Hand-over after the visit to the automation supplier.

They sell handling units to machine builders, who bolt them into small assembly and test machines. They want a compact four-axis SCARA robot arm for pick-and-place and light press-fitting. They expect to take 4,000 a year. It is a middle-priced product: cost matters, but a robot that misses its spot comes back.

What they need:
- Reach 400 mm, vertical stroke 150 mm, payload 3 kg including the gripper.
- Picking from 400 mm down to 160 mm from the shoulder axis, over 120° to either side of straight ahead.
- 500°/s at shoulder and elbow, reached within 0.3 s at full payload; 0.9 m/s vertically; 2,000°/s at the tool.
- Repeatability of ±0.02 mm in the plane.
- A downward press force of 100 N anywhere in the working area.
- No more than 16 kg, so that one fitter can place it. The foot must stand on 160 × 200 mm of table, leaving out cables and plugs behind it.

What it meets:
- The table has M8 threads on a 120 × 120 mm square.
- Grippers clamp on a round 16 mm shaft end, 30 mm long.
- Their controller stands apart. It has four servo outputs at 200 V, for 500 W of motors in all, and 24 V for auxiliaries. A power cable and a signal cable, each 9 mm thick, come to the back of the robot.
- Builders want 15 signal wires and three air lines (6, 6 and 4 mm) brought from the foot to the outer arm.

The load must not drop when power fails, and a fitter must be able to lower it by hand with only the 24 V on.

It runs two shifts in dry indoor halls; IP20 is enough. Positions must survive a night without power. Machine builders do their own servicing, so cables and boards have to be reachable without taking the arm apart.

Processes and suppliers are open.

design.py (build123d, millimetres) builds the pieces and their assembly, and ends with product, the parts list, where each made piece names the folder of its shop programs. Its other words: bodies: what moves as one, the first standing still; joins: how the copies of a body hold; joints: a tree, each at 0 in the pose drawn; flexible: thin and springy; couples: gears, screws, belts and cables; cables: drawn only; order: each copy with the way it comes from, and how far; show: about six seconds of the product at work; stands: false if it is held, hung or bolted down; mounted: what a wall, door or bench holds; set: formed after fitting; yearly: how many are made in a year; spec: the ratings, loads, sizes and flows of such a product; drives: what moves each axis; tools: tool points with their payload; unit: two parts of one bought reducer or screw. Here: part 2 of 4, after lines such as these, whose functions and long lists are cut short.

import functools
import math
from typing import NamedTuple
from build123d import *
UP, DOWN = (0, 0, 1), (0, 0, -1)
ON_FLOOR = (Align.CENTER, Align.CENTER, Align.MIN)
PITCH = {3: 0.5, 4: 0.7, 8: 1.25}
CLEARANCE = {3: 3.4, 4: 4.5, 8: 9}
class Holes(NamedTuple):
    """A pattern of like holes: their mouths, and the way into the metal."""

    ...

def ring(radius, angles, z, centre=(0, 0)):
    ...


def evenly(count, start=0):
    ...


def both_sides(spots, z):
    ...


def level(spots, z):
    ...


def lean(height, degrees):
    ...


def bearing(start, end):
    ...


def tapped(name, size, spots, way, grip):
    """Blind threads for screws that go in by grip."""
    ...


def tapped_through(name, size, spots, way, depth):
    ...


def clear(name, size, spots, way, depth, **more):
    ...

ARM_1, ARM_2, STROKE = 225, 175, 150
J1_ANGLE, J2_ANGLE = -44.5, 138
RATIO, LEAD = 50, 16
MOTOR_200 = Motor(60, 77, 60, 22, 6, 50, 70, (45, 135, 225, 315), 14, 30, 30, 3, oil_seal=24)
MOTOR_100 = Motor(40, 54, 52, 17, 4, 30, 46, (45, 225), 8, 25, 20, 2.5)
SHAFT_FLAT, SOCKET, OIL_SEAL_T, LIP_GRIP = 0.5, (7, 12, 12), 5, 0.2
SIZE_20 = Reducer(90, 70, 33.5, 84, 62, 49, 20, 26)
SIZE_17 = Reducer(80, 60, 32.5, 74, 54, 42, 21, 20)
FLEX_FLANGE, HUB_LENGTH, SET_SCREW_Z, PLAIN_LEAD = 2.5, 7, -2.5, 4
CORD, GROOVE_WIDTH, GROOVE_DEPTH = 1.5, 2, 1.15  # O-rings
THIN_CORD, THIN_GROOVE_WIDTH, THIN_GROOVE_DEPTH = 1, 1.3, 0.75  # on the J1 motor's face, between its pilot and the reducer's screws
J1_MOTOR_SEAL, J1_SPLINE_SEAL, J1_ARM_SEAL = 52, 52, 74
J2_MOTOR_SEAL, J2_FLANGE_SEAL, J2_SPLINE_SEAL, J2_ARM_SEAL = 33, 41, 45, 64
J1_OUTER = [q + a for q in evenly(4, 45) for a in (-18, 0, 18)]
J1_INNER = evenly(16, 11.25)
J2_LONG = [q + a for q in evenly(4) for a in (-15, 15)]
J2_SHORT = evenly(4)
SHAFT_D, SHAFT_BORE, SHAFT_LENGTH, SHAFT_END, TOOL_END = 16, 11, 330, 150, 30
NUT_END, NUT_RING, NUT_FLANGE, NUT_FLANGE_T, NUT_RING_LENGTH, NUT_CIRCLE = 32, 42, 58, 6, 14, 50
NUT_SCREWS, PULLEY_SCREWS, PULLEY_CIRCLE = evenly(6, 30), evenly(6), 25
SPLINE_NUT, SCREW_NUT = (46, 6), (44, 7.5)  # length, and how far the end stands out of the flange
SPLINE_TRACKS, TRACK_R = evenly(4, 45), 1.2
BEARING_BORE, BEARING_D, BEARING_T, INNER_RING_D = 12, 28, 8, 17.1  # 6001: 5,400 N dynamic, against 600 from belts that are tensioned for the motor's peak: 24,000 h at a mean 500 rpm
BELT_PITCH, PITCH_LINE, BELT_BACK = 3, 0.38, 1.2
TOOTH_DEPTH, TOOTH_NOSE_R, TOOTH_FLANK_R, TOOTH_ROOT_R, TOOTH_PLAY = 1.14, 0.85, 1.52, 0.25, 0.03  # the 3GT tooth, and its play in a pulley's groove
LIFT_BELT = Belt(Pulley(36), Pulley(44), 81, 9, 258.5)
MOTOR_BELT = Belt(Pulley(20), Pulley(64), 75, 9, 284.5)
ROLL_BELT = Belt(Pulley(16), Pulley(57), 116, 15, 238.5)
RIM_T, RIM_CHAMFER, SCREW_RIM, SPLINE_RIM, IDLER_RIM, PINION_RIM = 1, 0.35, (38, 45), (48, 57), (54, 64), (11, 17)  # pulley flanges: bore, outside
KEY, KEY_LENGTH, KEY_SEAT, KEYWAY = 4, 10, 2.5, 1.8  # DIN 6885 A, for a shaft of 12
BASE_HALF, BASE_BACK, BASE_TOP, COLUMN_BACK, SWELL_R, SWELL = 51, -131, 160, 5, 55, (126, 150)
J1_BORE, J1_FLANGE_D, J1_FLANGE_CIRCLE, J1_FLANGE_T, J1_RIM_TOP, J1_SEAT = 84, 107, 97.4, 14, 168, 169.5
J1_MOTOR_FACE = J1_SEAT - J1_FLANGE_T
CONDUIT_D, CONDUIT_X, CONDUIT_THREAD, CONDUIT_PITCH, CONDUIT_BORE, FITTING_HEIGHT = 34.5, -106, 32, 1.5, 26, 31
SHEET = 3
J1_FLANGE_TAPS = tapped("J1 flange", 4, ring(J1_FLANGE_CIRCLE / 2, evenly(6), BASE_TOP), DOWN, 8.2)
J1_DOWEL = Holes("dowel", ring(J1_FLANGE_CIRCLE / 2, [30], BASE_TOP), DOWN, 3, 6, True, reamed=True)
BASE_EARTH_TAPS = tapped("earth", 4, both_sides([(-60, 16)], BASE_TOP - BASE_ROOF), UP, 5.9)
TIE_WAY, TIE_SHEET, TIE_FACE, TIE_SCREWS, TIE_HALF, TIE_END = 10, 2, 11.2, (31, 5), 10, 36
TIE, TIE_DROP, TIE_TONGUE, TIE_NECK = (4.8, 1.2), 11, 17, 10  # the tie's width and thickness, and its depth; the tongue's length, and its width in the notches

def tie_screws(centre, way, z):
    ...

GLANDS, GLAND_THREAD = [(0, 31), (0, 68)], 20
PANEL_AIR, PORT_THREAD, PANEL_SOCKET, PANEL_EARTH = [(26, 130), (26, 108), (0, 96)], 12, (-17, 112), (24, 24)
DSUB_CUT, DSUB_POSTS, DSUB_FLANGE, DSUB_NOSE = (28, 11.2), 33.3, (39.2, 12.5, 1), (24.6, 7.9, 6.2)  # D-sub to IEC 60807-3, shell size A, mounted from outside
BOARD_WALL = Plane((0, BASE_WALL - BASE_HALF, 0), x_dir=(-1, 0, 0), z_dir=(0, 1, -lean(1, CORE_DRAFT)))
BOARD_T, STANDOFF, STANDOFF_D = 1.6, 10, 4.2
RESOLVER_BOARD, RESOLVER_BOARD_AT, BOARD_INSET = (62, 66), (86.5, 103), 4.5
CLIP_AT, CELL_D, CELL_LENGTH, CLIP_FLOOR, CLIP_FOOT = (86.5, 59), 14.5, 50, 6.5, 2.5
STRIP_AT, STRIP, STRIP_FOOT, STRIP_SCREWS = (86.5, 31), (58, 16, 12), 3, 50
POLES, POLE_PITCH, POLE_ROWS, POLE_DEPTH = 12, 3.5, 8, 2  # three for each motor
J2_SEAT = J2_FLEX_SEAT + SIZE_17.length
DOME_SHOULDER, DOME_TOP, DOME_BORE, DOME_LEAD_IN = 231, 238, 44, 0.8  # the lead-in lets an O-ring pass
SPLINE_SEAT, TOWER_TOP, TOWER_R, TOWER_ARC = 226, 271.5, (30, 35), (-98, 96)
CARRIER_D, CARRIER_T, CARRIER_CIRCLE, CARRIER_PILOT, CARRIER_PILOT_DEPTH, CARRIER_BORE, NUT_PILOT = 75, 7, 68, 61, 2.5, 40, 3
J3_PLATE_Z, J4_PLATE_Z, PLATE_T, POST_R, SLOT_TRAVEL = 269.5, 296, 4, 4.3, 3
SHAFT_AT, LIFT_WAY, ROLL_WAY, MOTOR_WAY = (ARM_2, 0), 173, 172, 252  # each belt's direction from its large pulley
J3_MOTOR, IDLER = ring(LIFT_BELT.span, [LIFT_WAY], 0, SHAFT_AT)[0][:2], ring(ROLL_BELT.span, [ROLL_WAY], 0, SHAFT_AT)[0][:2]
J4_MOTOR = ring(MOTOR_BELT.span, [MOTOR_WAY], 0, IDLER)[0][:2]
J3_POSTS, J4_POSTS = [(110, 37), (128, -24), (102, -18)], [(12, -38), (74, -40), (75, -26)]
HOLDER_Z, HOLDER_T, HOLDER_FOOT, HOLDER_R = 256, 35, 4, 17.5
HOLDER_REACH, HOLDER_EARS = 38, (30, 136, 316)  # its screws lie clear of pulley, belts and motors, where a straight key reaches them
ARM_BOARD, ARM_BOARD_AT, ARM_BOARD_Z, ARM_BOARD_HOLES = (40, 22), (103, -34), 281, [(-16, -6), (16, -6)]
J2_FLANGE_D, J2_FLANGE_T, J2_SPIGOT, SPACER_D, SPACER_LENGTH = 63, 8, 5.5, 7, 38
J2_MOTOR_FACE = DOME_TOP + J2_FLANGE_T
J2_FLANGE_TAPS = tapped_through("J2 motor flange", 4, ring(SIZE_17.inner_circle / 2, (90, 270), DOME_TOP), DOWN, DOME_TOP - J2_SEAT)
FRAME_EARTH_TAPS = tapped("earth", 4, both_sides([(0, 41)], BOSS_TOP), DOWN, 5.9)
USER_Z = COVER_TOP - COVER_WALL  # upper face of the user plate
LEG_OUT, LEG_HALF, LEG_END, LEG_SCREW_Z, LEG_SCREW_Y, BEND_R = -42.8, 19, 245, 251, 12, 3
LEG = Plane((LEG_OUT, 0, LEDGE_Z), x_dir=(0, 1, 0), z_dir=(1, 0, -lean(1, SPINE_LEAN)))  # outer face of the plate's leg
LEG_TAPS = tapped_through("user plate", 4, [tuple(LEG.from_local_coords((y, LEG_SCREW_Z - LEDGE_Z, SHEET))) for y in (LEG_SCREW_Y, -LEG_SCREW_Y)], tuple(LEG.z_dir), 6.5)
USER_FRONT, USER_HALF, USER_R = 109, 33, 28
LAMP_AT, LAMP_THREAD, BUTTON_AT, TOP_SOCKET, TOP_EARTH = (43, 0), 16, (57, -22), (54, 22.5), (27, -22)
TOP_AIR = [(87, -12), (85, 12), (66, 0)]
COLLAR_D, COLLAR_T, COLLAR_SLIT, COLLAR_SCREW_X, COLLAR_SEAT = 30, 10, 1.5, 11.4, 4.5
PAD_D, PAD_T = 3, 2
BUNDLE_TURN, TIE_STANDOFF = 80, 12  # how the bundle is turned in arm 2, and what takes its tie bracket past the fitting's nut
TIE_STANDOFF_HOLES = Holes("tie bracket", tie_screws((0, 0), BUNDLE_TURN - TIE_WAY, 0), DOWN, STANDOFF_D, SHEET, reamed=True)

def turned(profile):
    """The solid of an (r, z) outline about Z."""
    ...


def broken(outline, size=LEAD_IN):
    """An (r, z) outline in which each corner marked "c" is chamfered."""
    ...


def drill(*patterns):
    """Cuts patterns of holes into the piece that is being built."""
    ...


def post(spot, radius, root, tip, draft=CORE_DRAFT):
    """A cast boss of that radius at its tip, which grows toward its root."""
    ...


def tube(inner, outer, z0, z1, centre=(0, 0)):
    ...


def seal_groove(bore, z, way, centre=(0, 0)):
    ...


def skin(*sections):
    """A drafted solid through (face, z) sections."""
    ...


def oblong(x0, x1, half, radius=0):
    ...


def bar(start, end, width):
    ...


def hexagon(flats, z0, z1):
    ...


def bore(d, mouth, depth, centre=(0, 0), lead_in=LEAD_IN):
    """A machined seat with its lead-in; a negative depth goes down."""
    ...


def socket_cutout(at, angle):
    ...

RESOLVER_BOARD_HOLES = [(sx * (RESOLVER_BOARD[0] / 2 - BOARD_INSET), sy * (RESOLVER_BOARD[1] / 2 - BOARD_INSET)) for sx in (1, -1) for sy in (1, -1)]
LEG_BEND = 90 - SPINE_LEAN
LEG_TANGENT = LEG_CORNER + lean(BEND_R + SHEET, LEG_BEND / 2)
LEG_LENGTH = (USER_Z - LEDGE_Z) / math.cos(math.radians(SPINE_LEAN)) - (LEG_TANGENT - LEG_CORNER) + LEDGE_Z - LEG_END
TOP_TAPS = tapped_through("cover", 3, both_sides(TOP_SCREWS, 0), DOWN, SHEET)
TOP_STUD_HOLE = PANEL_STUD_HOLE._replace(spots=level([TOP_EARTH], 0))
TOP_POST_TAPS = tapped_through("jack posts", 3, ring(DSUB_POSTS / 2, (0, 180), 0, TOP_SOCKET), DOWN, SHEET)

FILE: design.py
def user_top():
    with BuildSketch() as sketch:
        add(oblong(LEG_TANGENT, 0, LEG_HALF))
        Circle(USER_R)
        add(oblong(0, USER_FRONT, USER_HALF, 6))
        add(bar(*TIE_STANDOFF_HOLES.spots, 12))
        for spots, d in (([(0, 0)], CONDUIT_THREAD + 0.4), ([LAMP_AT], LAMP_THREAD + 0.3), ([*TOP_AIR, BUTTON_AT], PORT_THREAD + 0.3)):
            with Locations(*spots):
                Circle(d / 2, mode=Mode.SUBTRACT)
        add(socket_cutout(TOP_SOCKET, 0), mode=Mode.SUBTRACT)
    return sketch.sketch


def make_user_plate():
    """The top of arm 2 with its ports, and the leg that carries the conduit's pull down to the frame."""
    centre = (LEG_TANGENT, -SHEET - BEND_R)
    with BuildPart() as part:
        extrude(user_top(), SHEET, DOWN)
        with BuildSketch(Plane.XZ):
            with BuildLine():
                outer, inner = (CenterArc(centre, r, 90, LEG_BEND) for r in (BEND_R + SHEET, BEND_R))
                run = (outer % 1) * LEG_LENGTH
                Polyline(outer @ 1, outer @ 1 + run, inner @ 1 + run, inner @ 1)
                Line(outer @ 0, inner @ 0)
            make_face()
        extrude(amount=LEG_HALF, both=True)
        drill(TOP_TAPS, TOP_POST_TAPS, TOP_STUD_HOLE, TIE_STANDOFF_HOLES, clear("frame", 4, [tuple(Vector(spot) - LEG.z_dir * SHEET - Vector(0, 0, USER_Z)) for spot in LEG_TAPS.spots], LEG_TAPS.way, SHEET))
    return part.part


TIE_HOLES = clear("bracket", 3, tie_screws((0, 0), 0, -TIE_SHEET), UP, TIE_SHEET)
TIE_BEND = TIE_FACE + 2 * TIE_SHEET  # where the foot ends; the bend's inner radius is one thickness


def tie_foot():
    with BuildSketch() as sketch:
        add(oblong(TIE_BEND, TIE_END, TIE_HALF))
        fillet(sketch.vertices().group_by(Axis.X)[-1], 3)
        with Locations(*level(TIE_HOLES.spots, 0)):
            Circle(TIE_HOLES.d / 2, mode=Mode.SUBTRACT)
    return sketch.sketch


def tie_tongue():
    """The tongue below the bend, x being the depth: two notches keep the tie from sliding."""
    with BuildSketch() as sketch:
        add(oblong(2 * TIE_SHEET, TIE_TONGUE, TIE_HALF))
        fillet(sketch.vertices().group_by(Axis.X)[-1], 2)
        with Locations(*both_sides([(TIE_DROP, TIE_HALF)], 0)):
            Rectangle(TIE[0] + 0.6, 2 * TIE_HALF - TIE_NECK, mode=Mode.SUBTRACT)
    return sketch.sketch


def make_tie_bracket():
    with BuildPart() as part:
        extrude(tie_foot(), TIE_SHEET, DOWN)
        with BuildSketch(Plane.XZ):
            with BuildLine():
                outer, inner = (CenterArc((TIE_BEND, -2 * TIE_SHEET), r, 90, 90) for r in (2 * TIE_SHEET, TIE_SHEET))
                Line(outer @ 0, inner @ 0)
                Line(outer @ 1, inner @ 1)
            make_face()
        extrude(amount=TIE_HALF, both=True)
        extrude(Plane((TIE_FACE, 0, 0), x_dir=DOWN, z_dir=(1, 0, 0)) * tie_tongue(), TIE_SHEET, (1, 0, 0))
    return part.part


MOTOR_TAPS = tapped_through("motor", 4, ring(MOTOR_100.circle / 2, MOTOR_100.screws, PLATE_T), DOWN, PLATE_T)
PLATE_BORE = MOTOR_100.pilot + 0.02


def motor_plate_blank(motor, posts, toward):
    """A square under the motor and an arm to each post; the slots lie along the belt."""
    spots, angle = [(x - motor[0], y - motor[1]) for x, y in posts], bearing(motor, toward)
    with BuildSketch() as sketch:
        RectangleRounded(MOTOR_100.side + 2, MOTOR_100.side + 2, 4)
        for spot in spots:
            add(bar((0, 0), spot, 15))
        with Locations(*spots):
            SlotCenterToCenter(SLOT_TRAVEL, CLEARANCE[4], rotation=angle, mode=Mode.SUBTRACT)
    return sketch.sketch


def motor_plate(blank):
    with BuildPart() as part:
        extrude(blank, PLATE_T, UP)
        add(bore(PLATE_BORE, PLATE_T, -PLATE_T), mode=Mode.SUBTRACT)
        drill(MOTOR_TAPS)
    return part.part


def make_j3_plate():
    return motor_plate(motor_plate_blank(J3_MOTOR, J3_POSTS, SHAFT_AT))


def make_j4_plate():
    return motor_plate(motor_plate_blank(J4_MOTOR, J4_POSTS, IDLER))


def bare_board(size, holes):
    with BuildPart() as part:
        with BuildSketch():
            Rectangle(*size)
            with Locations(*holes):
                Circle(1.6, mode=Mode.SUBTRACT)
        extrude(amount=BOARD_T)
    return part.part


def make_resolver_board():
    return bare_board(RESOLVER_BOARD, RESOLVER_BOARD_HOLES)


def make_arm_board():
    return bare_board(ARM_BOARD, ARM_BOARD_HOLES)


# ---------------------------------------------------------------- turned pieces: each outline runs up the outside and down the bore
FIT = 0.02  # play of a pilot, a side
SPIGOT, RIM_TOP = BASE_TOP - J1_MOTOR_FACE, J1_RIM_TOP - J1_MOTOR_FACE
J1_FLANGE = broken([
    (J1_BORE / 2 - FIT, 0, "c"), (J1_BORE / 2 - FIT, SPIGOT), (J1_FLANGE_D / 2, SPIGOT, "c"), (J1_FLANGE_D / 2, RIM_TOP, "c"), (SIZE_20.pilot / 2 + 4, RIM_TOP), (SIZE_20.pilot / 2 + 4, J1_FLANGE_T + 2, "c"),
    (SIZE_20.pilot / 2, J1_FLANGE_T + 2, "c"), (SIZE_20.pilot / 2, J1_FLANGE_T), (MOTOR_200.pilot / 2, J1_FLANGE_T, "c"), (MOTOR_200.pilot / 2, 0, "c")])
J1_MOTOR_GROOVE_R = (J1_MOTOR_SEAL + THIN_CORD) / 2 - 0.05  # a face groove outside the bore, so that 2.2 of the motor's pilot engage
J1_FLANGE_HOLES = clear("base", 4, level(J1_FLANGE_TAPS.spots, RIM_TOP), DOWN, RIM_TOP - SPIGOT, counterbore=(7.5, 4.2))
J1_DOWEL_HOLE = Holes("dowel", level(J1_DOWEL.spots, SPIGOT), UP, 3.1, 5.4, True)
J1_SPLINE_HOLES = clear("circular spline", 3, ring(SIZE_20.inner_circle / 2, J1_INNER, 0), UP, J1_FLANGE_T, counterbore=(6.2, 3.5))  # as wide as leaves 0.8 to the groove
J1_MOTOR_TAPS = tapped("motor", 4, ring(MOTOR_200.circle / 2, MOTOR_200.screws, 0), UP, 6)


def make_j1_flange():
    with BuildPart() as part:
        add(turned(J1_FLANGE))
        add(tube(J1_MOTOR_GROOVE_R - THIN_GROOVE_WIDTH / 2, J1_MOTOR_GROOVE_R + THIN_GROOVE_WIDTH / 2, 0, THIN_GROOVE_DEPTH), mode=Mode.SUBTRACT)
        drill(J1_FLANGE_HOLES, J1_DOWEL_HOLE, J1_SPLINE_HOLES, J1_MOTOR_TAPS)
    return part.part


J2_FLANGE = broken([(DOME_BORE / 2 - FIT, -J2_SPIGOT, "c"), (DOME_BORE / 2 - FIT, 0), (J2_FLANGE_D / 2, 0, "c"), (J2_FLANGE_D / 2, J2_FLANGE_T, "c"), (MOTOR_100.pilot / 2, J2_FLANGE_T, "c"), (MOTOR_100.pilot / 2, -J2_SPIGOT, "c")])
J2_SPIGOT_GROOVE, J2_GROOVE_ROOT = 1.5 - J2_SPIGOT, DOME_BORE - 2 * GROOVE_DEPTH  # lower flank and root of the O-ring's groove, which seals inside the circle of the reducer's screws
J2_FLANGE_HOLES = clear("frame", 4, level(J2_FLANGE_TAPS.spots, J2_FLANGE_T), DOWN, J2_FLANGE_T)
J2_MOTOR_TAPS = tapped("motor", 4, ring(MOTOR_100.circle / 2, MOTOR_100.screws, J2_FLANGE_T), DOWN, 4)


def make_j2_flange():
    with BuildPart() as part:
        add(turned(J2_FLANGE))
        add(tube(J2_GROOVE_ROOT / 2, DOME_BORE / 2, J2_SPIGOT_GROOVE, J2_SPIGOT_GROOVE + GROOVE_WIDTH), mode=Mode.SUBTRACT)
        add(seal_groove(J2_MOTOR_SEAL, J2_FLANGE_T, -1), mode=Mode.SUBTRACT)
        drill(J2_FLANGE_HOLES, J2_MOTOR_TAPS)
    return part.part


def make_spacer():
    with BuildPart() as part:
        Cylinder(SPACER_D / 2, SPACER_LENGTH, align=ON_FLOOR)
        Hole(CLEARANCE[4] / 2)
    return part.part


def make_pad():
    with BuildPart() as part:
        Cylinder(PAD_D / 2, PAD_T, align=ON_FLOOR)
    return part.part


NUT_SEAT = CARRIER_T - NUT_PILOT
CARRIER = broken([(CARRIER_PILOT / 2 - FIT, -2, "c"), (CARRIER_PILOT / 2 - FIT, 0), (CARRIER_D / 2, 0, "c"), (CARRIER_D / 2, CARRIER_T, "c"), (NUT_FLANGE / 2, CARRIER_T, "c"), (NUT_FLANGE / 2, NUT_SEAT),
                  (CARRIER_BORE / 2, NUT_SEAT, "c"), (CARRIER_BORE / 2, -2, "c")])
CARRIER_HOLES = clear("tower", 4, ring(CARRIER_CIRCLE / 2, evenly(4), CARRIER_T), DOWN, CARRIER_T)
SCREW_NUT_TAPS = tapped_through("screw nut", 3, ring(NUT_CIRCLE / 2, NUT_SCREWS, NUT_SEAT), DOWN, NUT_SEAT + 2)


def make_carrier():
    with BuildPart() as part:
        add(turned(CARRIER))
        drill(CARRIER_HOLES, SCREW_NUT_TAPS)
    return part.part


@functools.cache
def pulley_bar(pulley):
    """The section of 3GT pulley bar: each groove is a round bottom between two flank arcs, rounded over into the lands."""
    nose, flank, sunk = TOOTH_NOSE_R + TOOTH_PLAY, TOOTH_FLANK_R + TOOTH_PLAY, TOOTH_DEPTH - TOOTH_NOSE_R
    aside = math.sqrt((flank - nose) ** 2 - sunk**2)
    turn = math.degrees(math.atan2(sunk, aside))
    with BuildSketch() as groove:
        with BuildLine():
            CenterArc((-sunk, 0), nose, 90 + turn, 180 - 2 * turn)
            left, right = CenterArc((0, -aside), flank, 90, turn), CenterArc((0, aside), flank, -90, -turn)
            Polyline(left @ 0, left @ 0 + (1, 0), right @ 0 + (1, 0), right @ 0)
        make_face()
    with BuildSketch() as section:
        Circle(pulley.tip_r)
        with PolarLocations(pulley.tip_r, pulley.teeth):
            add(groove.sketch, mode=Mode.SUBTRACT)
        fillet([v for v in section.vertices() if math.hypot(v.X, v.Y) > pulley.tip_r - 0.01], TOOTH_ROOT_R)
    return section.sketch


def cut_pulley(outline, pulley, *holes):
    """A length of pulley bar, turned to an outline and drilled."""
    low, high = min(z for _, z in outline), max(z for _, z in outline)
    with BuildPart() as part:
        extrude(Pos(0, 0, low - 1) * pulley_bar(pulley), high - low + 2, UP)
        add(turned(outline), mode=Mode.INTERSECT)
        drill(*holes)
    return part.part


def rimmed(belt, pulley, rim):
    """The outside of a flanged pulley, from z = 0: a step for each flange, the teeth between them."""
    step, top = rim[0] / 2, belt.width + 1 + RIM_T
    return [(step, 0), (step, RIM_T), (pulley.clear_r, RIM_T), (pulley.clear_r, top), (step, top), (step, top + RIM_T)]


def pulley_z(belt):
    return belt.low - 0.5 - RIM_T


def pulley_length(belt):
    return belt.width + 1 + 2 * RIM_T


def hub_taps(hub_d, bore_d, z):
    return [tapped_through("set screw", 4, ring(hub_d / 2, [a], z), ring(-1, [a], 0)[0], (hub_d - bore_d) / 2 + 0.5) for a in (0, -90)]


def motor_pulley(belt, hub_d, low):
    """From z = 0, which is set flush with the end of the motor's shaft: the hub, then the teeth, close under the motor's bearing."""
    teeth, top = pulley_z(belt) + RIM_T - low, pulley_z(belt) + pulley_length(belt) - RIM_T - low
    return broken([(hub_d / 2, 0, "c"), (hub_d / 2, teeth), (belt.small.clear_r, teeth), (belt.small.clear_r, top), (MOTOR_100.shaft / 2, top, "c"), (MOTOR_100.shaft / 2, 0, "c")])


PULLEY_BORE, PULLEY_GRIP, PULLEY_NECK, NUT_SUNK = SHAFT_D + 1, 7.5, 36.5, 1  # the neck carries the pilot on the nut's end
ROLL_TOP, LIFT_TOP, IDLER_TOP = (pulley_length(belt) for belt in (ROLL_BELT, LIFT_BELT, MOTOR_BELT))
NECK_LENGTH = NUT_PILOT - NUT_SUNK
# The spline pulley has its lower flange only, and a lead-in above: the belt drops onto it inside the tower, 2.8 from its teeth. The pinion's two flanges guide the belt
SPLINE_PULLEY = broken([(PULLEY_NECK / 2, -NECK_LENGTH, "c"), (PULLEY_NECK / 2, 0), *rimmed(ROLL_BELT, ROLL_BELT.large, SPLINE_RIM)[:-2], (ROLL_BELT.large.clear_r - RIM_T, ROLL_TOP),
                        (PULLEY_BORE / 2, ROLL_TOP, "c"), (PULLEY_BORE / 2, NUT_SUNK), (NUT_END / 2, NUT_SUNK), (NUT_END / 2, -NECK_LENGTH, "c")])
SPLINE_PULLEY_HOLES = clear("spline nut", 3, ring(PULLEY_CIRCLE / 2, PULLEY_SCREWS, ROLL_TOP), DOWN, ROLL_TOP - NUT_SUNK, counterbore=(6, ROLL_TOP - NUT_SUNK - PULLEY_GRIP))
SCREW_PULLEY = broken([*rimmed(LIFT_BELT, LIFT_BELT.large, SCREW_RIM), (PULLEY_NECK / 2, LIFT_TOP), (PULLEY_NECK / 2, LIFT_TOP + NECK_LENGTH, "c"), (NUT_END / 2, LIFT_TOP + NECK_LENGTH, "c"), (NUT_END / 2, LIFT_TOP - NUT_SUNK),
                       (PULLEY_BORE / 2, LIFT_TOP - NUT_SUNK), (PULLEY_BORE / 2, 0, "c")])
SCREW_PULLEY_HOLES = clear("screw nut", 3, ring(PULLEY_CIRCLE / 2, PULLEY_SCREWS, 0), UP, LIFT_TOP - NUT_SUNK, counterbore=(6, LIFT_TOP - NUT_SUNK - PULLEY_GRIP))
LIFT_HUB_D, ROLL_HUB_D, SET_SCREW_RISE = 20, 15.6, 4.5
LIFT_Z, ROLL_Z = (z + PLATE_T - MOTOR_100.shaft_length for z in (J3_PLATE_Z, J4_PLATE_Z))
LIFT_PULLEY, LIFT_SET_TAPS = motor_pulley(LIFT_BELT, LIFT_HUB_D, LIFT_Z), hub_taps(LIFT_HUB_D, MOTOR_100.shaft, SET_SCREW_RISE)
ROLL_PULLEY, ROLL_SET_TAPS = motor_pulley(MOTOR_BELT, ROLL_HUB_D, ROLL_Z), hub_taps(ROLL_HUB_D, MOTOR_100.shaft, SET_SCREW_RISE)
# The intermediate pulley is a bell over the holder, so that its belt pulls in the plane of the upper bearing
IDLER_HUB_D, IDLER_HUB, BELL_D, SHIM_D, SHIM_T = 24, 10, 38, 18, 1
BELL_DEPTH, IDLER_END = HOLDER_Z + HOLDER_T + SHIM_T - pulley_z(MOTOR_BELT), IDLER_TOP + IDLER_HUB
IDLER_PULLEY = broken([*rimmed(MOTOR_BELT, MOTOR_BELT.large, IDLER_RIM), (IDLER_HUB_D / 2, IDLER_TOP), (IDLER_HUB_D / 2, IDLER_END, "c"), (BEARING_BORE / 2, IDLER_END, "c"), (BEARING_BORE / 2, BELL_DEPTH, "c"), (BELL_D / 2, BELL_DEPTH), (BELL_D / 2, 0, "c")])
IDLER_SET_TAPS = hub_taps(IDLER_HUB_D, BEARING_BORE, IDLER_TOP + IDLER_HUB / 2)
PINION_Z, PINION_LENGTH, PINION_BORE, PINION_SHOULDER = pulley_z(ROLL_BELT), ROLL_TOP, 8, 15
PINION = broken([*rimmed(ROLL_BELT, ROLL_BELT.small, PINION_RIM), (PINION_BORE / 2, PINION_LENGTH, "c"), (PINION_BORE / 2, 0, "c")])
PINION_SEAT, BEARING_SEAT = PINION_BORE + 0.03, BEARING_BORE + 0.006  # the first is knurled, and holds 10 N m against a peak of 3.1; the second is k5
IDLER_LENGTH = pulley_z(MOTOR_BELT) + IDLER_END - PINION_Z
JOURNAL_START, JOURNAL_END = HOLDER_Z - PINION_Z, HOLDER_Z + HOLDER_T - PINION_Z - 0.4
IDLER_SHAFT = broken([(0, 0), (PINION_SEAT / 2, 0, "c"), (PINION_SEAT / 2, PINION_LENGTH), (PINION_SHOULDER / 2, PINION_LENGTH), (PINION_SHOULDER / 2, JOURNAL_START), (BEARING_SEAT / 2, JOURNAL_START),
                      (BEARING_SEAT / 2, JOURNAL_END), ((BEARING_BORE - FIT) / 2, JOURNAL_END + 0.3), ((BEARING_BORE - FIT) / 2, IDLER_LENGTH, "c"), (0, IDLER_LENGTH)])
KEY_PLANE = Plane((BEARING_BORE / 2 - KEY_SEAT, 0, IDLER_LENGTH - 2 - KEY_LENGTH / 2), x_dir=UP, z_dir=(1, 0, 0))
SLEEVE_D, SLEEVE_BORE, SLEEVE_LENGTH = 16, 12.2, HOLDER_T - 2 * BEARING_T


def spline_pulley_blank():
    return cut_pulley(SPLINE_PULLEY, ROLL_BELT.large, SPLINE_PULLEY_HOLES)


def screw_pulley_blank():
    return cut_pulley(SCREW_PULLEY, LIFT_BELT.large, SCREW_PULLEY_HOLES)


def idler_pulley_blank():
    with BuildPart() as part:
        add(cut_pulley(IDLER_PULLEY, MOTOR_BELT.large, *IDLER_SET_TAPS))
        extrude(Pos(0, 0, BELL_DEPTH) * oblong(0, BEARING_BORE / 2 + KEYWAY, KEY / 2), IDLER_END - BELL_DEPTH, UP, mode=Mode.SUBTRACT)
    return part.part


def pinion_blank():
    return cut_pulley(PINION, ROLL_BELT.small)


def staked(blank, belt, rim, flanges=2):
    """A pulley whose steps are swaged out into the chamfers of its flanges, the lower one first."""
    r = rim[0] / 2
    with BuildPart() as part:
        add(blank)
        for end, inward in ((0, RIM_CHAMFER), (pulley_length(belt), -RIM_CHAMFER))[:flanges]:
            add(turned([(r - 0.5, end), (r + RIM_CHAMFER, end), (r, end + inward), (r - 0.5, end + inward)]))
    return part.part


def make_spline_pulley():
    return staked(spline_pulley_blank(), ROLL_BELT, SPLINE_RIM, flanges=1)


def make_screw_pulley():
    return staked(screw_pulley_blank(), LIFT_BELT, SCREW_RIM)


def make_idler_pulley():
    return staked(idler_pulley_blank(), MOTOR_BELT, IDLER_RIM)


def make_roll_pulley():
    return cut_pulley(ROLL_PULLEY, MOTOR_BELT.small, *ROLL_SET_TAPS)


def make_lift_pulley():
    return cut_pulley(LIFT_PULLEY, LIFT_BELT.small, *LIFT_SET_TAPS)


def make_pinion():
    return staked(pinion_blank(), ROLL_BELT, PINION_RIM)


def make_key():
    with BuildPart() as part:
        with BuildSketch():
            SlotOverall(KEY_LENGTH, KEY)
        extrude(amount=KEY)
    return part.part


def make_idler_shaft():
    with BuildPart() as part:
        add(turned(IDLER_SHAFT))
        add(KEY_PLANE.location * make_key(), mode=Mode.SUBTRACT)
    return part.part


def make_sleeve():
    """Between the inner rings: the upper bearing is pressed home against it, and no force passes through the balls."""
    with BuildPart() as part:
        Cylinder(SLEEVE_D / 2, SLEEVE_LENGTH, align=ON_FLOOR)
        Hole(SLEEVE_BORE / 2)
    return part.part


HOLDER_HALF, HOLDER_STOCK, HOLDER_RIB = 7, 0.8, (2.5, 29, 22)  # a rib's width, reach and height
CIRCLIP_D, CIRCLIP_T, CIRCLIP_GROOVE = 29.4, 1.2, 1.3  # DIN 472, for a bore of 28
HOLDER_GROOVES = (BEARING_T + CIRCLIP_T - CIRCLIP_GROOVE, HOLDER_T - BEARING_T - CIRCLIP_T)

@functools.cache
def cast_holder():
    """Parted under its foot: a boss, and three ribbed ears whose slots tension the second belt."""
    ears, (rib, reach, high) = ring(HOLDER_REACH, HOLDER_EARS, 0), HOLDER_RIB
    slot = lambda spot, grow: bar(*ring(SLOT_TRAVEL / 2, (ROLL_WAY, ROLL_WAY + 180), 0, spot), CLEARANCE[4] + grow)
    with BuildPart() as part:
        with BuildSketch(Plane.XY.offset(-HOLDER_STOCK)) as foot:
            Circle(HOLDER_R + 2.5)
            add([bar((0, 0), ear, 2 * HOLDER_HALF) for ear in ears])
            fillet([v for v in foot.vertices() if math.hypot(v.X, v.Y) < HOLDER_R + 3 and min(math.dist((v.X, v.Y, 0), ear) for ear in ears) < HOLDER_REACH - 15], 4)
        extrude(amount=HOLDER_FOOT + HOLDER_STOCK, taper=2)
        add(post((0, 0), HOLDER_R, 0, HOLDER_T, 1.5))
        for root, toe, top in zip(*(ring(r, HOLDER_EARS, 0) for r in (HOLDER_R - 2, reach, HOLDER_R - 1))):
            add(skin((bar(root, toe, rib + 2 * lean(high, 2)), HOLDER_FOOT - 1), (bar(root, top, rib), high)))
        fillet([e for face in part.faces().filter_by(Plane.XY) if abs(face.center().Z - HOLDER_FOOT) < 0.01 for wire in face.inner_wires() for e in wire.edges()], 0.8)
        add([skin((slot(ear, 0), -HOLDER_STOCK), (slot(ear, 0.3), HOLDER_FOOT)) for ear in ears], mode=Mode.SUBTRACT)
        r = BEARING_D / 2 - HOLDER_STOCK
        add([post((0, 0), r, end, HOLDER_T / 2) for end in (-HOLDER_STOCK, HOLDER_T)], mode=Mode.SUBTRACT)
    return part.part


def make_holder():
    """One bore of H7 takes both bearings, which stand against two retaining rings."""
    with BuildPart() as part:
        add(cast_holder())
        split(bisect_by=Plane.XY, keep=Keep.TOP)
        add([bore(BEARING_D, 0, HOLDER_T / 2), bore(BEARING_D, HOLDER_T, -HOLDER_T / 2)], mode=Mode.SUBTRACT)
        add([tube(0, CIRCLIP_D / 2, z, z + CIRCLIP_GROOVE) for z in HOLDER_GROOVES], mode=Mode.SUBTRACT)
    return part.part


COLLAR = broken([(COLLAR_D / 2, 0, "c"), (COLLAR_D / 2, COLLAR_T, "c"), (SHAFT_D / 2, COLLAR_T, "c"), (SHAFT_D / 2, 0, "c")])
COLLAR_HOLE = clear("clamp screw", 4, [(COLLAR_SCREW_X, COLLAR_D / 2, COLLAR_T / 2)], (0, -1, 0), COLLAR_D / 2 - 0.3, counterbore=(8, COLLAR_D / 2 - COLLAR_SEAT))
COLLAR_TAP = tapped_through("clamp screw", 4, [(COLLAR_SCREW_X, 0, COLLAR_T / 2)], (0, -1, 0), 12)


def make_collar():
    with BuildPart() as part:
        add(turned(COLLAR))
        with Locations((COLLAR_D / 2, 0, 0)):
            Box(COLLAR_D - SHAFT_D + 4, COLLAR_SLIT, COLLAR_T, align=ON_FLOOR, mode=Mode.SUBTRACT)
        drill(COLLAR_HOLE, COLLAR_TAP)
    return part.part


# ---------------------------------------------------------------- bought units
def female(holes):
    return [{"male": False, "d": holes.tap, "pitch": PITCH[holes.tap], "from": list(spot), "to": list(Vector(spot) + Vector(holes.way) * holes.thread)} for spot in holes.spots]


def thread(male, d, pitch, z0, z1):
    return [{"male": male, "d": d, "pitch": pitch, "from": [0, 0, z0], "to": [0, 0, z1]}]


def motor_section(motor, relieved):
    with BuildSketch() as sketch:
        Rectangle(motor.side, motor.side)
        Circle(motor.corner / 2, mode=Mode.INTERSECT)
        for a in evenly(4, 45) if relieved else ():
            add(bar(*ring(motor.circle / 2, [a], 0), *ring(motor.corner, [a], 0), 8), mode=Mode.SUBTRACT)
    return sketch.sketch


def socket_at(motor, lead):
    """The middle of the power, brake or signal socket, in the motor's frame."""
    y, z = {"power": (-7, 9), "brake": (0, -motor.brake / 2), "signal": (7, -motor.brake - motor.cap / 2)}[lead]
    return (-(motor.side + SOCKET[0]) / 2, y, z - motor.length)


def make_motor(motor):
    """Housing, stator and bearings, with the mounting face on z = 0."""
    with BuildPart() as part:
        extrude(motor_section(motor, False), motor.flange, DOWN)
        extrude(motor_section(motor, True), motor.length, DOWN)
        add(turned(broken([(0, 0), (motor.pilot / 2 - 0.01, 0), (motor.pilot / 2 - 0.01, motor.pilot_height, "c"), (0, motor.pilot_height)])))
        with Locations(socket_at(motor, "power")):
            Box(*SOCKET)
        Cylinder(motor.shaft / 2 + 0.03, 3 * motor.length, mode=Mode.SUBTRACT)
        add(tube(0, motor.drum / 2 + 0.4, 8 - motor.length, -8), mode=Mode.SUBTRACT)
        if motor.oil_seal:
            add(tube(0, motor.oil_seal / 2, motor.pilot_height - OIL_SEAL_T, motor.pilot_height), mode=Mode.SUBTRACT)
        drill(clear("flange", 4, ring(motor.circle / 2, evenly(4, 45), 0), DOWN, motor.flange))
    return part.part


def make_oil_seal(motor):
    """The lip seal in the motor's pilot, open toward the reducer's grease."""
    r, outer, top = motor.shaft / 2, motor.oil_seal / 2, motor.pilot_height
    low = top - OIL_SEAL_T
    return turned([(r + 0.6, low), (outer, low), (outer, top), (outer - 1, top), (outer - 1, low + 1), (r + 1.4, low + 1), (r + 1.4, top - 0.6), (r + 0.6, top - 0.6), (r - LIP_GRIP, top - 1.5), (r + 0.6, top - 2.8)])


def make_rotor(motor):
    r, drum, tail = motor.shaft / 2, motor.drum / 2, -motor.length - motor.brake - 10
    with BuildPart() as part:
        add(turned(broken([(0, tail), (r, tail), (r, 8.05 - motor.length), (drum, 8.05 - motor.length), (drum, -8.05), (r, -8.05), (r, motor.shaft_length, "c"), (0, motor.shaft_length)])))
        with Locations((r - SHAFT_FLAT + 2, 0, 5)):
            Box(4, motor.shaft, motor.shaft_length, align=ON_FLOOR, mode=Mode.SUBTRACT)
    return part.part


def make_resolver(motor):
    """The end cap: the resolver with its exciter, converter and turn counter, which answers over one RS-485 pair."""
    face = -motor.length - motor.brake
    with BuildPart() as part:
        extrude(Pos(0, 0, face) * motor_section(motor, True), motor.cap, DOWN)
        with Locations(socket_at(motor, "signal")):
            Box(*SOCKET)
        add(tube(0, motor.shaft / 2 + 0.5, face - 11, face), mode=Mode.SUBTRACT)
    return part.part


BRAKE_DISC = (28, 2, 6)  # diameter, thickness, depth in the brake


def make_brake(motor):
    """Coil, springs, armature and end plate, between the motor's housing and its end cap."""
    d, t, z = BRAKE_DISC
    with BuildPart() as part:
        extrude(Pos(0, 0, -motor.length) * motor_section(motor, True), motor.brake, DOWN)
        with Locations(socket_at(motor, "brake")):
            Box(*SOCKET)
        Hole(motor.shaft / 2 + 0.5)
        add(tube(0, d / 2 + 0.5, -motor.length - z - t - 0.05, -motor.length - z + 0.05), mode=Mode.SUBTRACT)
    return part.part


def make_brake_disc(motor):
    # Its splined hub is left off
    d, t, z = BRAKE_DISC
    return tube(motor.shaft / 2, d / 2, -motor.length - z - t, -motor.length - z)


def race(size):
    """Radius, lower face and middle of a reducer's cross roller bearing; z = 0 is the circular spline's face."""
    low = size.length - FLEX_FLANGE - size.ring
    return size.pilot / 2 - 1, low, low + size.ring / 2


def spline_taps(size, angles):
    return tapped("circular spline", 3, ring(size.inner_circle / 2, angles, 0), UP, 13.7 if size is SIZE_17 else 9.5)


def ring_taps(size, angles, grip):
    return tapped("outer ring", 3, ring(size.outer_circle / 2, angles, size.length - FLEX_FLANGE), DOWN, grip)


def ring_threads(size):
    if size is SIZE_20:
        return [ring_taps(size, J1_OUTER, 9.7)]
    return [tapped_through("outer ring", 3, ring(size.outer_circle / 2, J2_LONG, size.length - FLEX_FLANGE - PLAIN_LEAD), DOWN, size.ring - PLAIN_LEAD), ring_taps(size, J2_SHORT, 5)]


def make_circular_spline(size, angles, seal):
    # With the inner ring of the cross roller bearing; teeth left off and the rollers as one ridge
    r, low, middle = race(size)
    teeth, top = size.wave / 2 + 0.6, size.length - FLEX_FLANGE - 0.5
    with BuildPart() as part:
        add(turned(broken([(teeth, 0), (size.pilot / 2 - 0.01, 0, "c"), (size.pilot / 2 - 0.01, low - 0.5), (r, low - 0.5), (r, middle - 3), (r + 3, middle), (r, middle + 3), (r, top), (teeth + 1.2, top), (teeth + 1.2, 8), (teeth, 8)])))
        add(seal_groove(seal, 0, 1), mode=Mode.SUBTRACT)
        drill(spline_taps(size, angles))
    return part.part


def make_outer_ring(size):
    r, low, middle = race(size)
    r, top = r + 0.05, low + size.ring
    with BuildPart() as part:
        add(turned(broken([(r, low), (size.outside / 2 - 0.01, low, "c"), (size.outside / 2 - 0.01, top), (r, top), (r, middle + 3), (r + 3, middle), (r, middle - 3)])))
        drill(*ring_threads(size))
        if size is SIZE_17:
            drill(clear("long screws", 3, ring(size.outer_circle / 2, J2_LONG, top), DOWN, PLAIN_LEAD - 0.3))
    return part.part


def make_flexspline(size, angles):
    cup, flange, top = size.wave / 2 + 0.05, size.pilot / 2 + 0.5, size.length
    with BuildPart() as part:
        add(turned(broken([(cup, 0.5), (cup + 0.5, 0.5), (cup + 0.5, top - 1), (flange, top - 1), (flange, top - FLEX_FLANGE), (size.outside / 2 - 0.01, top - FLEX_FLANGE), (size.outside / 2 - 0.01, top, "c"),
                           (flange, top), (flange - 0.5, top - 0.5), (cup, top - 0.5)])))
        drill(clear("flange", 3, ring(size.outer_circle / 2, angles, top), DOWN, FLEX_FLANGE))
    return part.part


def wave_taps(size, motor):
    return [tapped_through("set screw", 4, ring(size.hub / 2, [a], SET_SCREW_Z), ring(-1, [a], 0)[0], (size.hub - motor.shaft) / 2 + 1) for a in (0, 90)]


def make_wave_generator(size, motor):
    # Bought with its hub bored for the motor's shaft; the oval cam and its thin bearing are drawn round
    r, hub, plug = motor.shaft / 2 + 0.005, size.hub / 2, size.wave / 2 - 5
    with BuildPart() as part:
        add(turned(broken([(r, -HUB_LENGTH, "c"), (hub, -HUB_LENGTH), (hub, 2), (plug, 2), (plug, 0.5), (size.wave / 2, 0.5), (size.wave / 2, 7, "c"), (plug, 7), (plug, 5.5), (hub, 5.5), (hub, 7), (r, 7)])))
        drill(*wave_taps(size, motor))
    return part.part


def make_spline_shaft():
    """16 h7, bore 11, with a helical and four straight ball tracks, which all run out at the top; a flat and a dimple locate the tool."""
    r, first = SHAFT_D / 2, TOOL_END + COLLAR_T + 4
    turns = math.ceil((SHAFT_LENGTH + 2 - first) / LEAD)
    with BuildSketch(Plane.XZ) as track:
        Polygon((r + 0.3, -1.6), (r + 0.3, 1.6), (r - 0.9, 0.5), (r - 0.9, -0.5), align=None)
    one_turn = Solid.sweep(track.face(), Wire([Edge.make_helix(LEAD, LEAD, r)]), is_frenet=True)
    with BuildPart() as part:
        add(turned(broken([(r - 0.005, 0, "c"), (r - 0.005, SHAFT_LENGTH, "c"), (SHAFT_BORE / 2, SHAFT_LENGTH), (SHAFT_BORE / 2, 0)])))
        for k in range(turns):
            add(Pos(0, 0, first + k * LEAD) * one_turn, mode=Mode.SUBTRACT)
        with Locations(*ring(r + 0.5, SPLINE_TRACKS, TOOL_END + COLLAR_T)):
            Cylinder(TRACK_R, SHAFT_LENGTH, align=ON_FLOOR, mode=Mode.SUBTRACT)
        with Locations((r + 1, 0, 10)):
            Box(4, SHAFT_D, 10, align=ON_FLOOR, mode=Mode.SUBTRACT)
        add(Solid.make_cone(2, 0, 2, Plane((-r - 0.5, 0, 15), z_dir=(1, 0, 0))), mode=Mode.SUBTRACT)
    return part.part


def ball_rows(r):
    return [(r + out, z + dz) for z in (-15, -5) for out, dz in ((0, -1.5), (1.5, 0), (0, 1.5))]


def make_nut_bearing():
    """The flanged outer ring of a nut's support bearing; z = 0 is the face toward the pulley."""
    r, end = NUT_END / 2 + 0.04, -NUT_FLANGE_T - NUT_RING_LENGTH
    with BuildPart() as part:
        add(turned(broken([(r, end), (NUT_RING / 2 - 0.01, end, "c"), (NUT_RING / 2 - 0.01, -NUT_FLANGE_T), (NUT_FLANGE / 2 - 0.01, -NUT_FLANGE_T), (NUT_FLANGE / 2 - 0.01, 0, "c"), (r, 0), *ball_rows(r)[::-1]])))
        drill(clear("flange", 3, ring(NUT_CIRCLE / 2, NUT_SCREWS, 0), DOWN, NUT_FLANGE_T))
    return part.part


def nut_taps(nut):
    return tapped("pulley", 3, ring(PULLEY_CIRCLE / 2, PULLEY_SCREWS, nut[1]), DOWN, 6.5)


def make_nut(nut):
    r, (length, proud) = NUT_END / 2 - 0.01, nut
    with BuildPart() as part:
        add(turned(broken([(SHAFT_D / 2 + 0.03, proud - length), (r, proud - length, "c"), *ball_rows(r), (r, proud, "c"), (SHAFT_D / 2 + 0.03, proud)])))
        if nut is SPLINE_NUT:  # its rows of balls, in the straight tracks
            with Locations(*ring(SHAFT_D / 2 + 0.5, SPLINE_TRACKS, proud - length + 4)):
                Cylinder(TRACK_R - 0.03, length - 8, align=ON_FLOOR)
        drill(nut_taps(nut))
    return part.part


def make_belt(belt):
    # The small pulley is at the origin. The belt's back lies on the pulleys' tips, and its teeth are left off
    def loop(grow):
        r0, r1 = belt.small.tip_r + grow, belt.large.tip_r + grow
        angle = 90 + math.degrees(math.asin((r1 - r0) / belt.span))
        with BuildSketch() as sketch:
            with BuildLine():
                near, far = CenterArc((0, 0), r0, angle, 360 - 2 * angle), CenterArc((belt.span, 0), r1, -angle, 2 * angle)
                Line(near @ 1, far @ 0)
                Line(far @ 1, near @ 0)
            make_face()
        return sketch.sketch

    with BuildPart() as part:
        extrude(loop(BELT_BACK), belt.width, UP)
        extrude(loop(0.01), belt.width, UP, mode=Mode.SUBTRACT)
    return part.part


def make_rim(rim):
    return turned(broken([(rim[0] / 2, 0, "c"), (rim[1] / 2, 0), (rim[1] / 2, RIM_T), (rim[0] / 2, RIM_T, "c")], RIM_CHAMFER))


def make_bearing_ring(inner):
    # The balls are one ridge on the outer ring, which runs in the inner ring's groove
    r, middle = INNER_RING_D / 2, BEARING_T / 2
    balls = lambda r: [(r, middle - 1.2), (r - 0.6, middle), (r, middle + 1.2)]
    if inner:
        return turned([(BEARING_BORE / 2, 0), (r, 0), *balls(r), (r, BEARING_T), (BEARING_BORE / 2, BEARING_T)])
    return turned(broken([(r + 0.05, 0.3), (r + 2, 0.3), (r + 2, 0), (BEARING_D / 2, 0, "c"), (BEARING_D / 2, BEARING_T, "c"), (r + 2, BEARING_T), (r + 2, BEARING_T - 0.3), (r + 0.05, BEARING_T - 0.3), *balls(r + 0.05)[::-1]], 0.3))


def make_circlip():
    with BuildPart() as part:
        with BuildSketch():
            Circle(CIRCLIP_D / 2)
            with Locations((0.4, 0)):
                Circle(CIRCLIP_D / 2 - 2.5, mode=Mode.SUBTRACT)
            with Locations((CIRCLIP_D / 2, 0)):
                Rectangle(8, 6, mode=Mode.SUBTRACT)
        extrude(amount=CIRCLIP_T)
    return part.part


def make_o_ring(bore_d, cord=CORD):
    with BuildPart() as part:
        Torus((bore_d + cord) / 2, cord / 2)
    return part.part


def keyed(outline, flats, top, depth):
    """A screw with its hexagon socket."""
    with BuildPart() as part:
        add(turned(outline))
        add(hexagon(flats, top - depth, top + 1), mode=Mode.SUBTRACT)
    return part.part


def shank(d, length):
    return [(0, -length), (0.39 * d, -length), (d / 2, 0.11 * d - length)]


def make_cap_screw(d, length):  # ISO 4762
    head, flats = {3: (5.5, 2.5), 4: (7, 3), 8: (13, 6)}[d]
    return keyed([*shank(d, length), (d / 2, 0), (head / 2, 0), (head / 2, 0.9 * d), (head / 2 - 0.09 * d, d), (0, d)], flats, d, 0.55 * d)


def make_washered_screw(d, length, washer):
    """A cap screw whose thread is rolled behind its washer, which so can't drop off; z = 0 is the washer's face."""
    with BuildPart() as part:
        add(Pos(0, 0, washer[1]) * make_cap_screw(d, length))
        Cylinder(washer[0] / 2, washer[1], align=ON_FLOOR)
    return part.part


def make_button_screw(d, length):  # ISO 7380
    r, high = 0.95 * d, 0.55 * d
    return keyed([*shank(d, length), (d / 2, 0), (r, 0), (r, 0.15 * high), (0.9 * r, 0.4 * high), (0.68 * r, 0.78 * high), (0.42 * r, high), (0, high)], 0.62 * d, high, 0.4 * d)


def make_sunk_screw(d, length):  # ISO 10642
    return keyed([*shank(d, length), (d / 2, -0.62 * d), (1.12 * d, 0), (0, 0)], 0.62 * d, 0, 0.44 * d)


def make_set_screw(length):  # ISO 4026 M4
    return keyed([*shank(4, length), (2, 0), (0, 0)], 2, 0, 2.3)


def make_dowel():  # ISO 2338 3 x 10
    return turned(broken([(0, 0), (1.5, 0, "c"), (1.5, 10, "c"), (0, 10)], 0.3))


def make_nut_ring(flats, d, height):
    with BuildPart() as part:
        add(hexagon(flats, 0, height))
        Hole(d / 2)
    return part.part


def make_flange_nut():  # DIN 6923 M4
    with BuildPart() as part:
        add([hexagon(7, 0, EARTH_NUT_T), tube(0, 4.7, 0, 0.8)])
        Hole(2)
    return part.part


FITTING_THREAD, FITTING_HEX, FITTING_NECK, FITTING_SOCKET, CAP_THREAD, CAP_PLAY = 10, 12, 19, 9.5, 36, 0.5
SEAT_D, SEAT_Z, SEAT_LENGTH = 30, 5, 12  # the insert's room, between the fitting's shoulder and the cap's ring
INSERT_D, INSERT_LENGTH, INSERT_GRIP, INSERT_SLIT = 31, 13.5, 0.9, 0.2  # the insert as it is free: larger than its room, its holes 0.9 of their leads
GLAND_THREAD_LENGTH, GLAND_LENGTH, GLAND_BORE = 9, 30, 10.5
# The leads in the conduit: diameter, and radius and angle in the bundle
BUNDLE = {"air 1": (6, 8.7, 30), "air 2": (6, 8.7, 80), "air 3": (4, 8.7, 122), "user": (5, 8.7, 161), "J4 signal": (3.5, 8.7, 199), "J3 signal": (3.5, 8.7, 231),
          "J2 power": (4.5, 8.7, 267), "J4 power": (4.5, 8.7, 306), "J3 power": (4.5, 8.7, 345), "J2 signal": (3.5, 2.6, 215), "brake and lamp": (3, 2.6, 335), "earth": (2.5, 2.6, 95)}


def make_conduit_fitting():
    """The body of a gland for corrugated conduit NW 29: a seat with a shoulder for the insert, and a thread for the cap."""
    with BuildPart() as part:
        add(hexagon(45, 0, FITTING_HEX))
        add(turned(broken([(0, -FITTING_THREAD), (CONDUIT_THREAD / 2, -FITTING_THREAD, "c"), (CONDUIT_THREAD / 2, 0), (CAP_THREAD / 2, 0), (CAP_THREAD / 2, FITTING_NECK, "c"), (0, FITTING_NECK)], 1)))
        Hole(CONDUIT_BORE / 2)
        add(bore(SEAT_D, FITTING_NECK, SEAT_Z - FITTING_NECK, lead_in=0.8), mode=Mode.SUBTRACT)
    return part.part


def make_fitting_cap():
    """The compression nut: its ring squeezes the insert onto the leads, and the conduit swivels in its socket."""
    low, roof, floor, press = FITTING_HEX + CAP_PLAY, FITTING_NECK + CAP_PLAY, FITTING_HEIGHT - FITTING_SOCKET, SEAT_Z + SEAT_LENGTH
    socket, ring_r = CONDUIT_D / 2 + 0.2, SEAT_D / 2 - 0.2
    return turned(broken([(CAP_THREAD / 2, low), (22, low), (22, 14), (21, 14), (21, 17), (22.5, 17), (22.5, FITTING_HEIGHT, "c"), (socket, FITTING_HEIGHT), (socket, floor), (CONDUIT_BORE / 2, floor, "c"),
                          (CONDUIT_BORE / 2, press), (ring_r, press), (ring_r, roof), (CAP_THREAD / 2, roof)], 1))


def bundle_spots():
    return [ring(radius, [angle], 0)[0] for _, radius, angle in BUNDLE.values()]


def make_fitting_insert():
    """The fitting's strain relief: it grips each lead, so that no plug takes the harness's pull or twist. Every hole is slit open, and takes a lead that has its plugs on."""
    spots = bundle_spots()
    outer = [spot for spot in spots if math.hypot(*spot) > CONDUIT_BORE / 4]
    with BuildPart() as part:
        with BuildSketch():
            Circle(INSERT_D / 2)
            for (d, *_), spot in zip(BUNDLE.values(), spots):
                with Locations(spot):
                    Circle(INSERT_GRIP * d / 2, mode=Mode.SUBTRACT)
                out = [2 * v for v in spot] if spot in outer else min(outer, key=lambda other: math.dist(other, spot))
                add(bar(spot, out, INSERT_SLIT), mode=Mode.SUBTRACT)
        extrude(amount=INSERT_LENGTH / 2, both=True)
    return part.part


def make_cable_tie():
    """Drawn tight round the bundle and the bracket's tongue, which stands toward +x; its teeth are left off"""
    with BuildSketch() as inside:
        for (d, radius, angle) in BUNDLE.values():
            with Locations(*ring(radius, [angle - TIE_WAY], 0)):
                Circle(d / 2 - 0.1)
        add(oblong(TIE_FACE, TIE_FACE + TIE_SHEET, TIE_NECK / 2))
        make_hull()
    with BuildPart() as part:
        with BuildSketch():
            offset(inside.sketch, TIE[1])
            add(oblong(TIE_FACE + TIE_SHEET, TIE_FACE + TIE_SHEET + TIE[0], TIE_NECK / 3, 0.5))
            add(inside.sketch, mode=Mode.SUBTRACT)
        extrude(amount=TIE[0] / 2, both=True)
    return part.part


def make_gland():
    with BuildPart() as part:
        add([hexagon(26, 0, 6), hexagon(26, 10, 22)])
        add(turned([(0, -GLAND_THREAD_LENGTH), (GLAND_THREAD / 2, -GLAND_THREAD_LENGTH), (GLAND_THREAD / 2, 0), (11, 0), (11, 22), (12.8, 22), (12, 26), (9, GLAND_LENGTH), (0, GLAND_LENGTH)]))
        Hole(GLAND_BORE / 2)
    return part.part


PORT_HEIGHT, ELBOW_Z, ELBOW_REACH = 20, -SHEET - 12, 10


def make_air_port(tube_d):
    """A push-in bulkhead elbow; z = 0 is the panel's outer face."""
    with BuildPart() as part:
        add(hexagon(14, -SHEET - 5, -SHEET))
        add(turned([(0, ELBOW_Z - 5), (5.5, ELBOW_Z - 5), (5.5, -SHEET), (PORT_THREAD / 2, -SHEET), (PORT_THREAD / 2, PORT_HEIGHT - 4), (4.2, PORT_HEIGHT - 4), (4.2, PORT_HEIGHT - 1.5), (5.6, PORT_HEIGHT - 1.5), (5.6, PORT_HEIGHT), (0, PORT_HEIGHT)]))
        branch = Plane((0, 0, ELBOW_Z), z_dir=(1, 0, 0))
        add(Solid.make_cylinder(4.8, ELBOW_REACH, branch))
        add([Solid.make_cylinder(tube_d / 2 + 0.05, ELBOW_REACH, branch), tube(0, tube_d / 2 + 0.4, ELBOW_Z - 3.6, PORT_HEIGHT)], mode=Mode.SUBTRACT)
    return part.part


DSUB_BODY = (27.2, 10.6, 10)
DSUB_HOLES = Holes("posts", ring(DSUB_POSTS / 2, (0, 180), DSUB_FLANGE[2]), DOWN, 3.1, DSUB_FLANGE[2])


def make_user_socket():
    """Its flange lies on the plate's outer face, z = 0, and the whole nose stands clear; crimped contacts click in from behind."""
    top = DSUB_FLANGE[2] + DSUB_NOSE[2]
    with BuildPart() as part:
        for (length, width, _), corner, height, way in ((DSUB_FLANGE, 1, DSUB_FLANGE[2], UP), (DSUB_NOSE, 2.5, top, UP), (DSUB_BODY, 2.5, DSUB_BODY[2], DOWN)):
            extrude(oblong(-length / 2, length / 2, width / 2, corner), height, way)
        with Locations(*[(2.77 * (k - (count - 1) / 2), y, top) for count, y in ((8, 1.42), (7, -1.42)) for k in range(count)]):
            Cylinder(0.55, 10, mode=Mode.SUBTRACT)
        drill(DSUB_HOLES)
    return part.part


def make_jack_post():
    with BuildPart() as part:
        add([hexagon(4.8, 0, 5), tube(0, 1.5, -6, 0)])
        add(tube(0, 1.25, 1, 5), mode=Mode.SUBTRACT)
    return part.part


LAMP_R, LAMP_BEZEL, LAMP_DEPTH, BUTTON_DEPTH = 13, 13, 20, 18


def make_lamp():
    return turned([(0, -LAMP_DEPTH), (LAMP_THREAD / 2, -LAMP_DEPTH), (LAMP_THREAD / 2, 0), (LAMP_R, 0), (LAMP_R, LAMP_BEZEL), (0, LAMP_BEZEL)])


def make_lamp_dome():
    with BuildPart() as part:
        Cylinder(LAMP_R, 3, align=ON_FLOOR)
        with Locations((0, 0, 3)):
            Sphere(LAMP_R, arc_size1=0, align=ON_FLOOR)
    return part.part


def make_button():
    return turned([(0, -BUTTON_DEPTH), (PORT_THREAD / 2, -BUTTON_DEPTH), (PORT_THREAD / 2, 0), (7, 0), (7, 2), (4.5, 2), (4.5, 4.5), (0, 5)])


def make_cell():
    return turned(broken([(0, -CELL_LENGTH / 2), (CELL_D / 2, -CELL_LENGTH / 2, "c"), (CELL_D / 2, CELL_LENGTH / 2, "c"), (0, CELL_LENGTH / 2)], 0.6))


def make_cell_clip():
    with BuildPart() as part:
        Box(20, CELL_D + 2.4, CLIP_FLOOR + 0.75 * CELL_D, align=ON_FLOOR)
        with Locations((0, 0, CLIP_FLOOR + CELL_D / 2)):
            Cylinder(CELL_D / 2, 20, rotation=(0, 90, 0), mode=Mode.SUBTRACT)
        with Locations((0, 0, CLIP_FOOT)):
            Cylinder(3.2, CELL_D, align=ON_FLOOR, mode=Mode.SUBTRACT)
        Hole(CLEARANCE[3] / 2)
    return part.part


def make_terminals(width, poles, pitch, rows):
    with BuildPart() as part:
        Box(STRIP[0], width, STRIP_FOOT, align=ON_FLOOR)
        Box(STRIP_SCREWS - 7, width, STRIP[2], align=ON_FLOOR)
        with GridLocations(STRIP_SCREWS, 0, 2, 1):
            Hole(CLEARANCE[3] / 2)
        with Locations((0, 0, STRIP[2])), GridLocations(pitch, POLE_ROWS, poles, rows):
            Box(pitch - 0.9, 3, 2 * POLE_DEPTH, mode=Mode.SUBTRACT)
    return part.part


def make_earth_stud():  # self-clinching, M4x8
    return turned(broken([(0, 0), (2, 0), (2, 8, "c"), (0, 8)]))


def make_earth_lug():
    with BuildPart() as part:
        with BuildSketch():
            Circle(4)
            add(oblong(0, 12, 2))
            Circle(2.15, mode=Mode.SUBTRACT)
        extrude(amount=LUG_T)
        with Locations((10, 0, 0)):
            Box(6, 4, 4, align=ON_FLOOR)
    return part.part


# ---------------------------------------------------------------- where things stand
FLIP = Rot(180, 0, 0)
ON_BASE = Location()
ON_ARM1 = Rot(0, 0, J1_ANGLE)
AT_ELBOW = ON_ARM1 * Pos(ARM_1, 0, 0)
ON_ARM2 = AT_ELBOW * Rot(0, 0, J2_ANGLE)
AT_NOSE = ON_ARM2 * Pos(*SHAFT_AT)
PANEL = Plane((BASE_BACK - SHEET, 0, 0), x_dir=(0, 1, 0), z_dir=(1, 0, 0)).location
BOARD_PLATE = BOARD_WALL.location
J1_FACE, J1_UNIT = Pos(0, 0, J1_MOTOR_FACE), Pos(0, 0, J1_SEAT)
J2_FACE, J2_UNIT, J2_FLANGE_AT = ON_ARM2 * Pos(0, 0, J2_MOTOR_FACE) * FLIP, ON_ARM2 * Pos(0, 0, J2_SEAT) * FLIP, ON_ARM2 * Pos(0, 0, DOME_TOP)
J1_OUTPUT, J2_OUTPUT = ON_ARM1 * J1_UNIT, AT_ELBOW * Pos(0, 0, J2_SEAT) * FLIP
J3_PLATE, J4_PLATE = ON_ARM2 * Pos(*J3_MOTOR, J3_PLATE_Z), ON_ARM2 * Pos(*J4_MOTOR, J4_PLATE_Z)
J3_FACE, J4_FACE = (plate * Pos(0, 0, PLATE_T) * FLIP for plate in (J3_PLATE, J4_PLATE))
J3_SHAFT, J4_SHAFT = ON_ARM2 * Pos(*J3_MOTOR, LIFT_Z), ON_ARM2 * Pos(*J4_MOTOR, ROLL_Z)
IDLER_AT = ON_ARM2 * Pos(*IDLER) * Rot(0, 0, 90)
PINION_AT = IDLER_AT * Pos(0, 0, PINION_Z)
HOLDER_AT = ON_ARM2 * Pos(*IDLER, HOLDER_Z)
CARRIER_AT = AT_NOSE * Pos(0, 0, TOWER_TOP)
SPLINE_NUT_AT, SCREW_NUT_AT = AT_NOSE * Pos(0, 0, SPLINE_SEAT + NUT_FLANGE_T), CARRIER_AT * Pos(0, 0, NUT_SEAT) * FLIP
SPLINE_PULLEY_AT, SCREW_PULLEY_AT, IDLER_PULLEY_AT = AT_NOSE * Pos(0, 0, pulley_z(ROLL_BELT)), AT_NOSE * Pos(0, 0, pulley_z(LIFT_BELT)), IDLER_AT * Pos(0, 0, pulley_z(MOTOR_BELT))
COLLARS_AT = [AT_NOSE * Pos(0, 0, SHAFT_END + z) for z in (TOOL_END, SHAFT_LENGTH - COLLAR_T)]
USER_AT = ON_ARM2 * Pos(0, 0, USER_Z)
LOCKNUT_T, PORT_NUT_T, LUG_T, EARTH_NUT_T = 5, 4, 0.8, 4.2
REDUCER_WASHER, SLOT_WASHER, EARTH_WASHER = (6, 0.5), (9, 0.8), (8, 1.3)  # captive: diameter and thickness
PANEL_TURNS, PORT_TURNS = (50, 90, 135), (180, 160, 130)


def outside_panel(spot, angle=0):
    return PANEL * Pos(*spot) * Rot(0, 0, angle) * Rot(0, 180, 0)


PORTS = [outside_panel(spot, angle) for spot, angle in zip(PANEL_AIR, PANEL_TURNS)] + [USER_AT * Pos(*spot) * Rot(0, 0, angle) for spot, angle in zip(TOP_AIR, PORT_TURNS)]
SOCKETS = [outside_panel(PANEL_SOCKET, 90), USER_AT * Pos(*TOP_SOCKET)]
LUGS = [*[Pos(spot) * Rot(0, 0, angle) * FLIP for spot, angle in zip(BASE_EARTH_TAPS.spots, (135, 20))], *[ON_ARM2 * Pos(spot) * Rot(0, 0, angle) for spot, angle in zip(FRAME_EARTH_TAPS.spots, (-135, 135))],
        PANEL * Pos(*PANEL_EARTH, SHEET) * Rot(0, 0, 90), USER_AT * Pos(*TOP_EARTH, -SHEET) * Rot(0, 0, 185) * FLIP]  # two on the base, two on the frame, connector plate, user plate
FITTINGS = [Pos(CONDUIT_X, 0, BASE_TOP) * Rot(0, 0, 30), USER_AT * Rot(0, 0, 30)]
INSERT_MIDDLE = Pos(0, 0, SEAT_Z + SEAT_LENGTH / 2)
INSERTS = [Pos(CONDUIT_X, 0, BASE_TOP) * INSERT_MIDDLE, USER_AT * INSERT_MIDDLE * Rot(0, 0, BUNDLE_TURN) * FLIP]
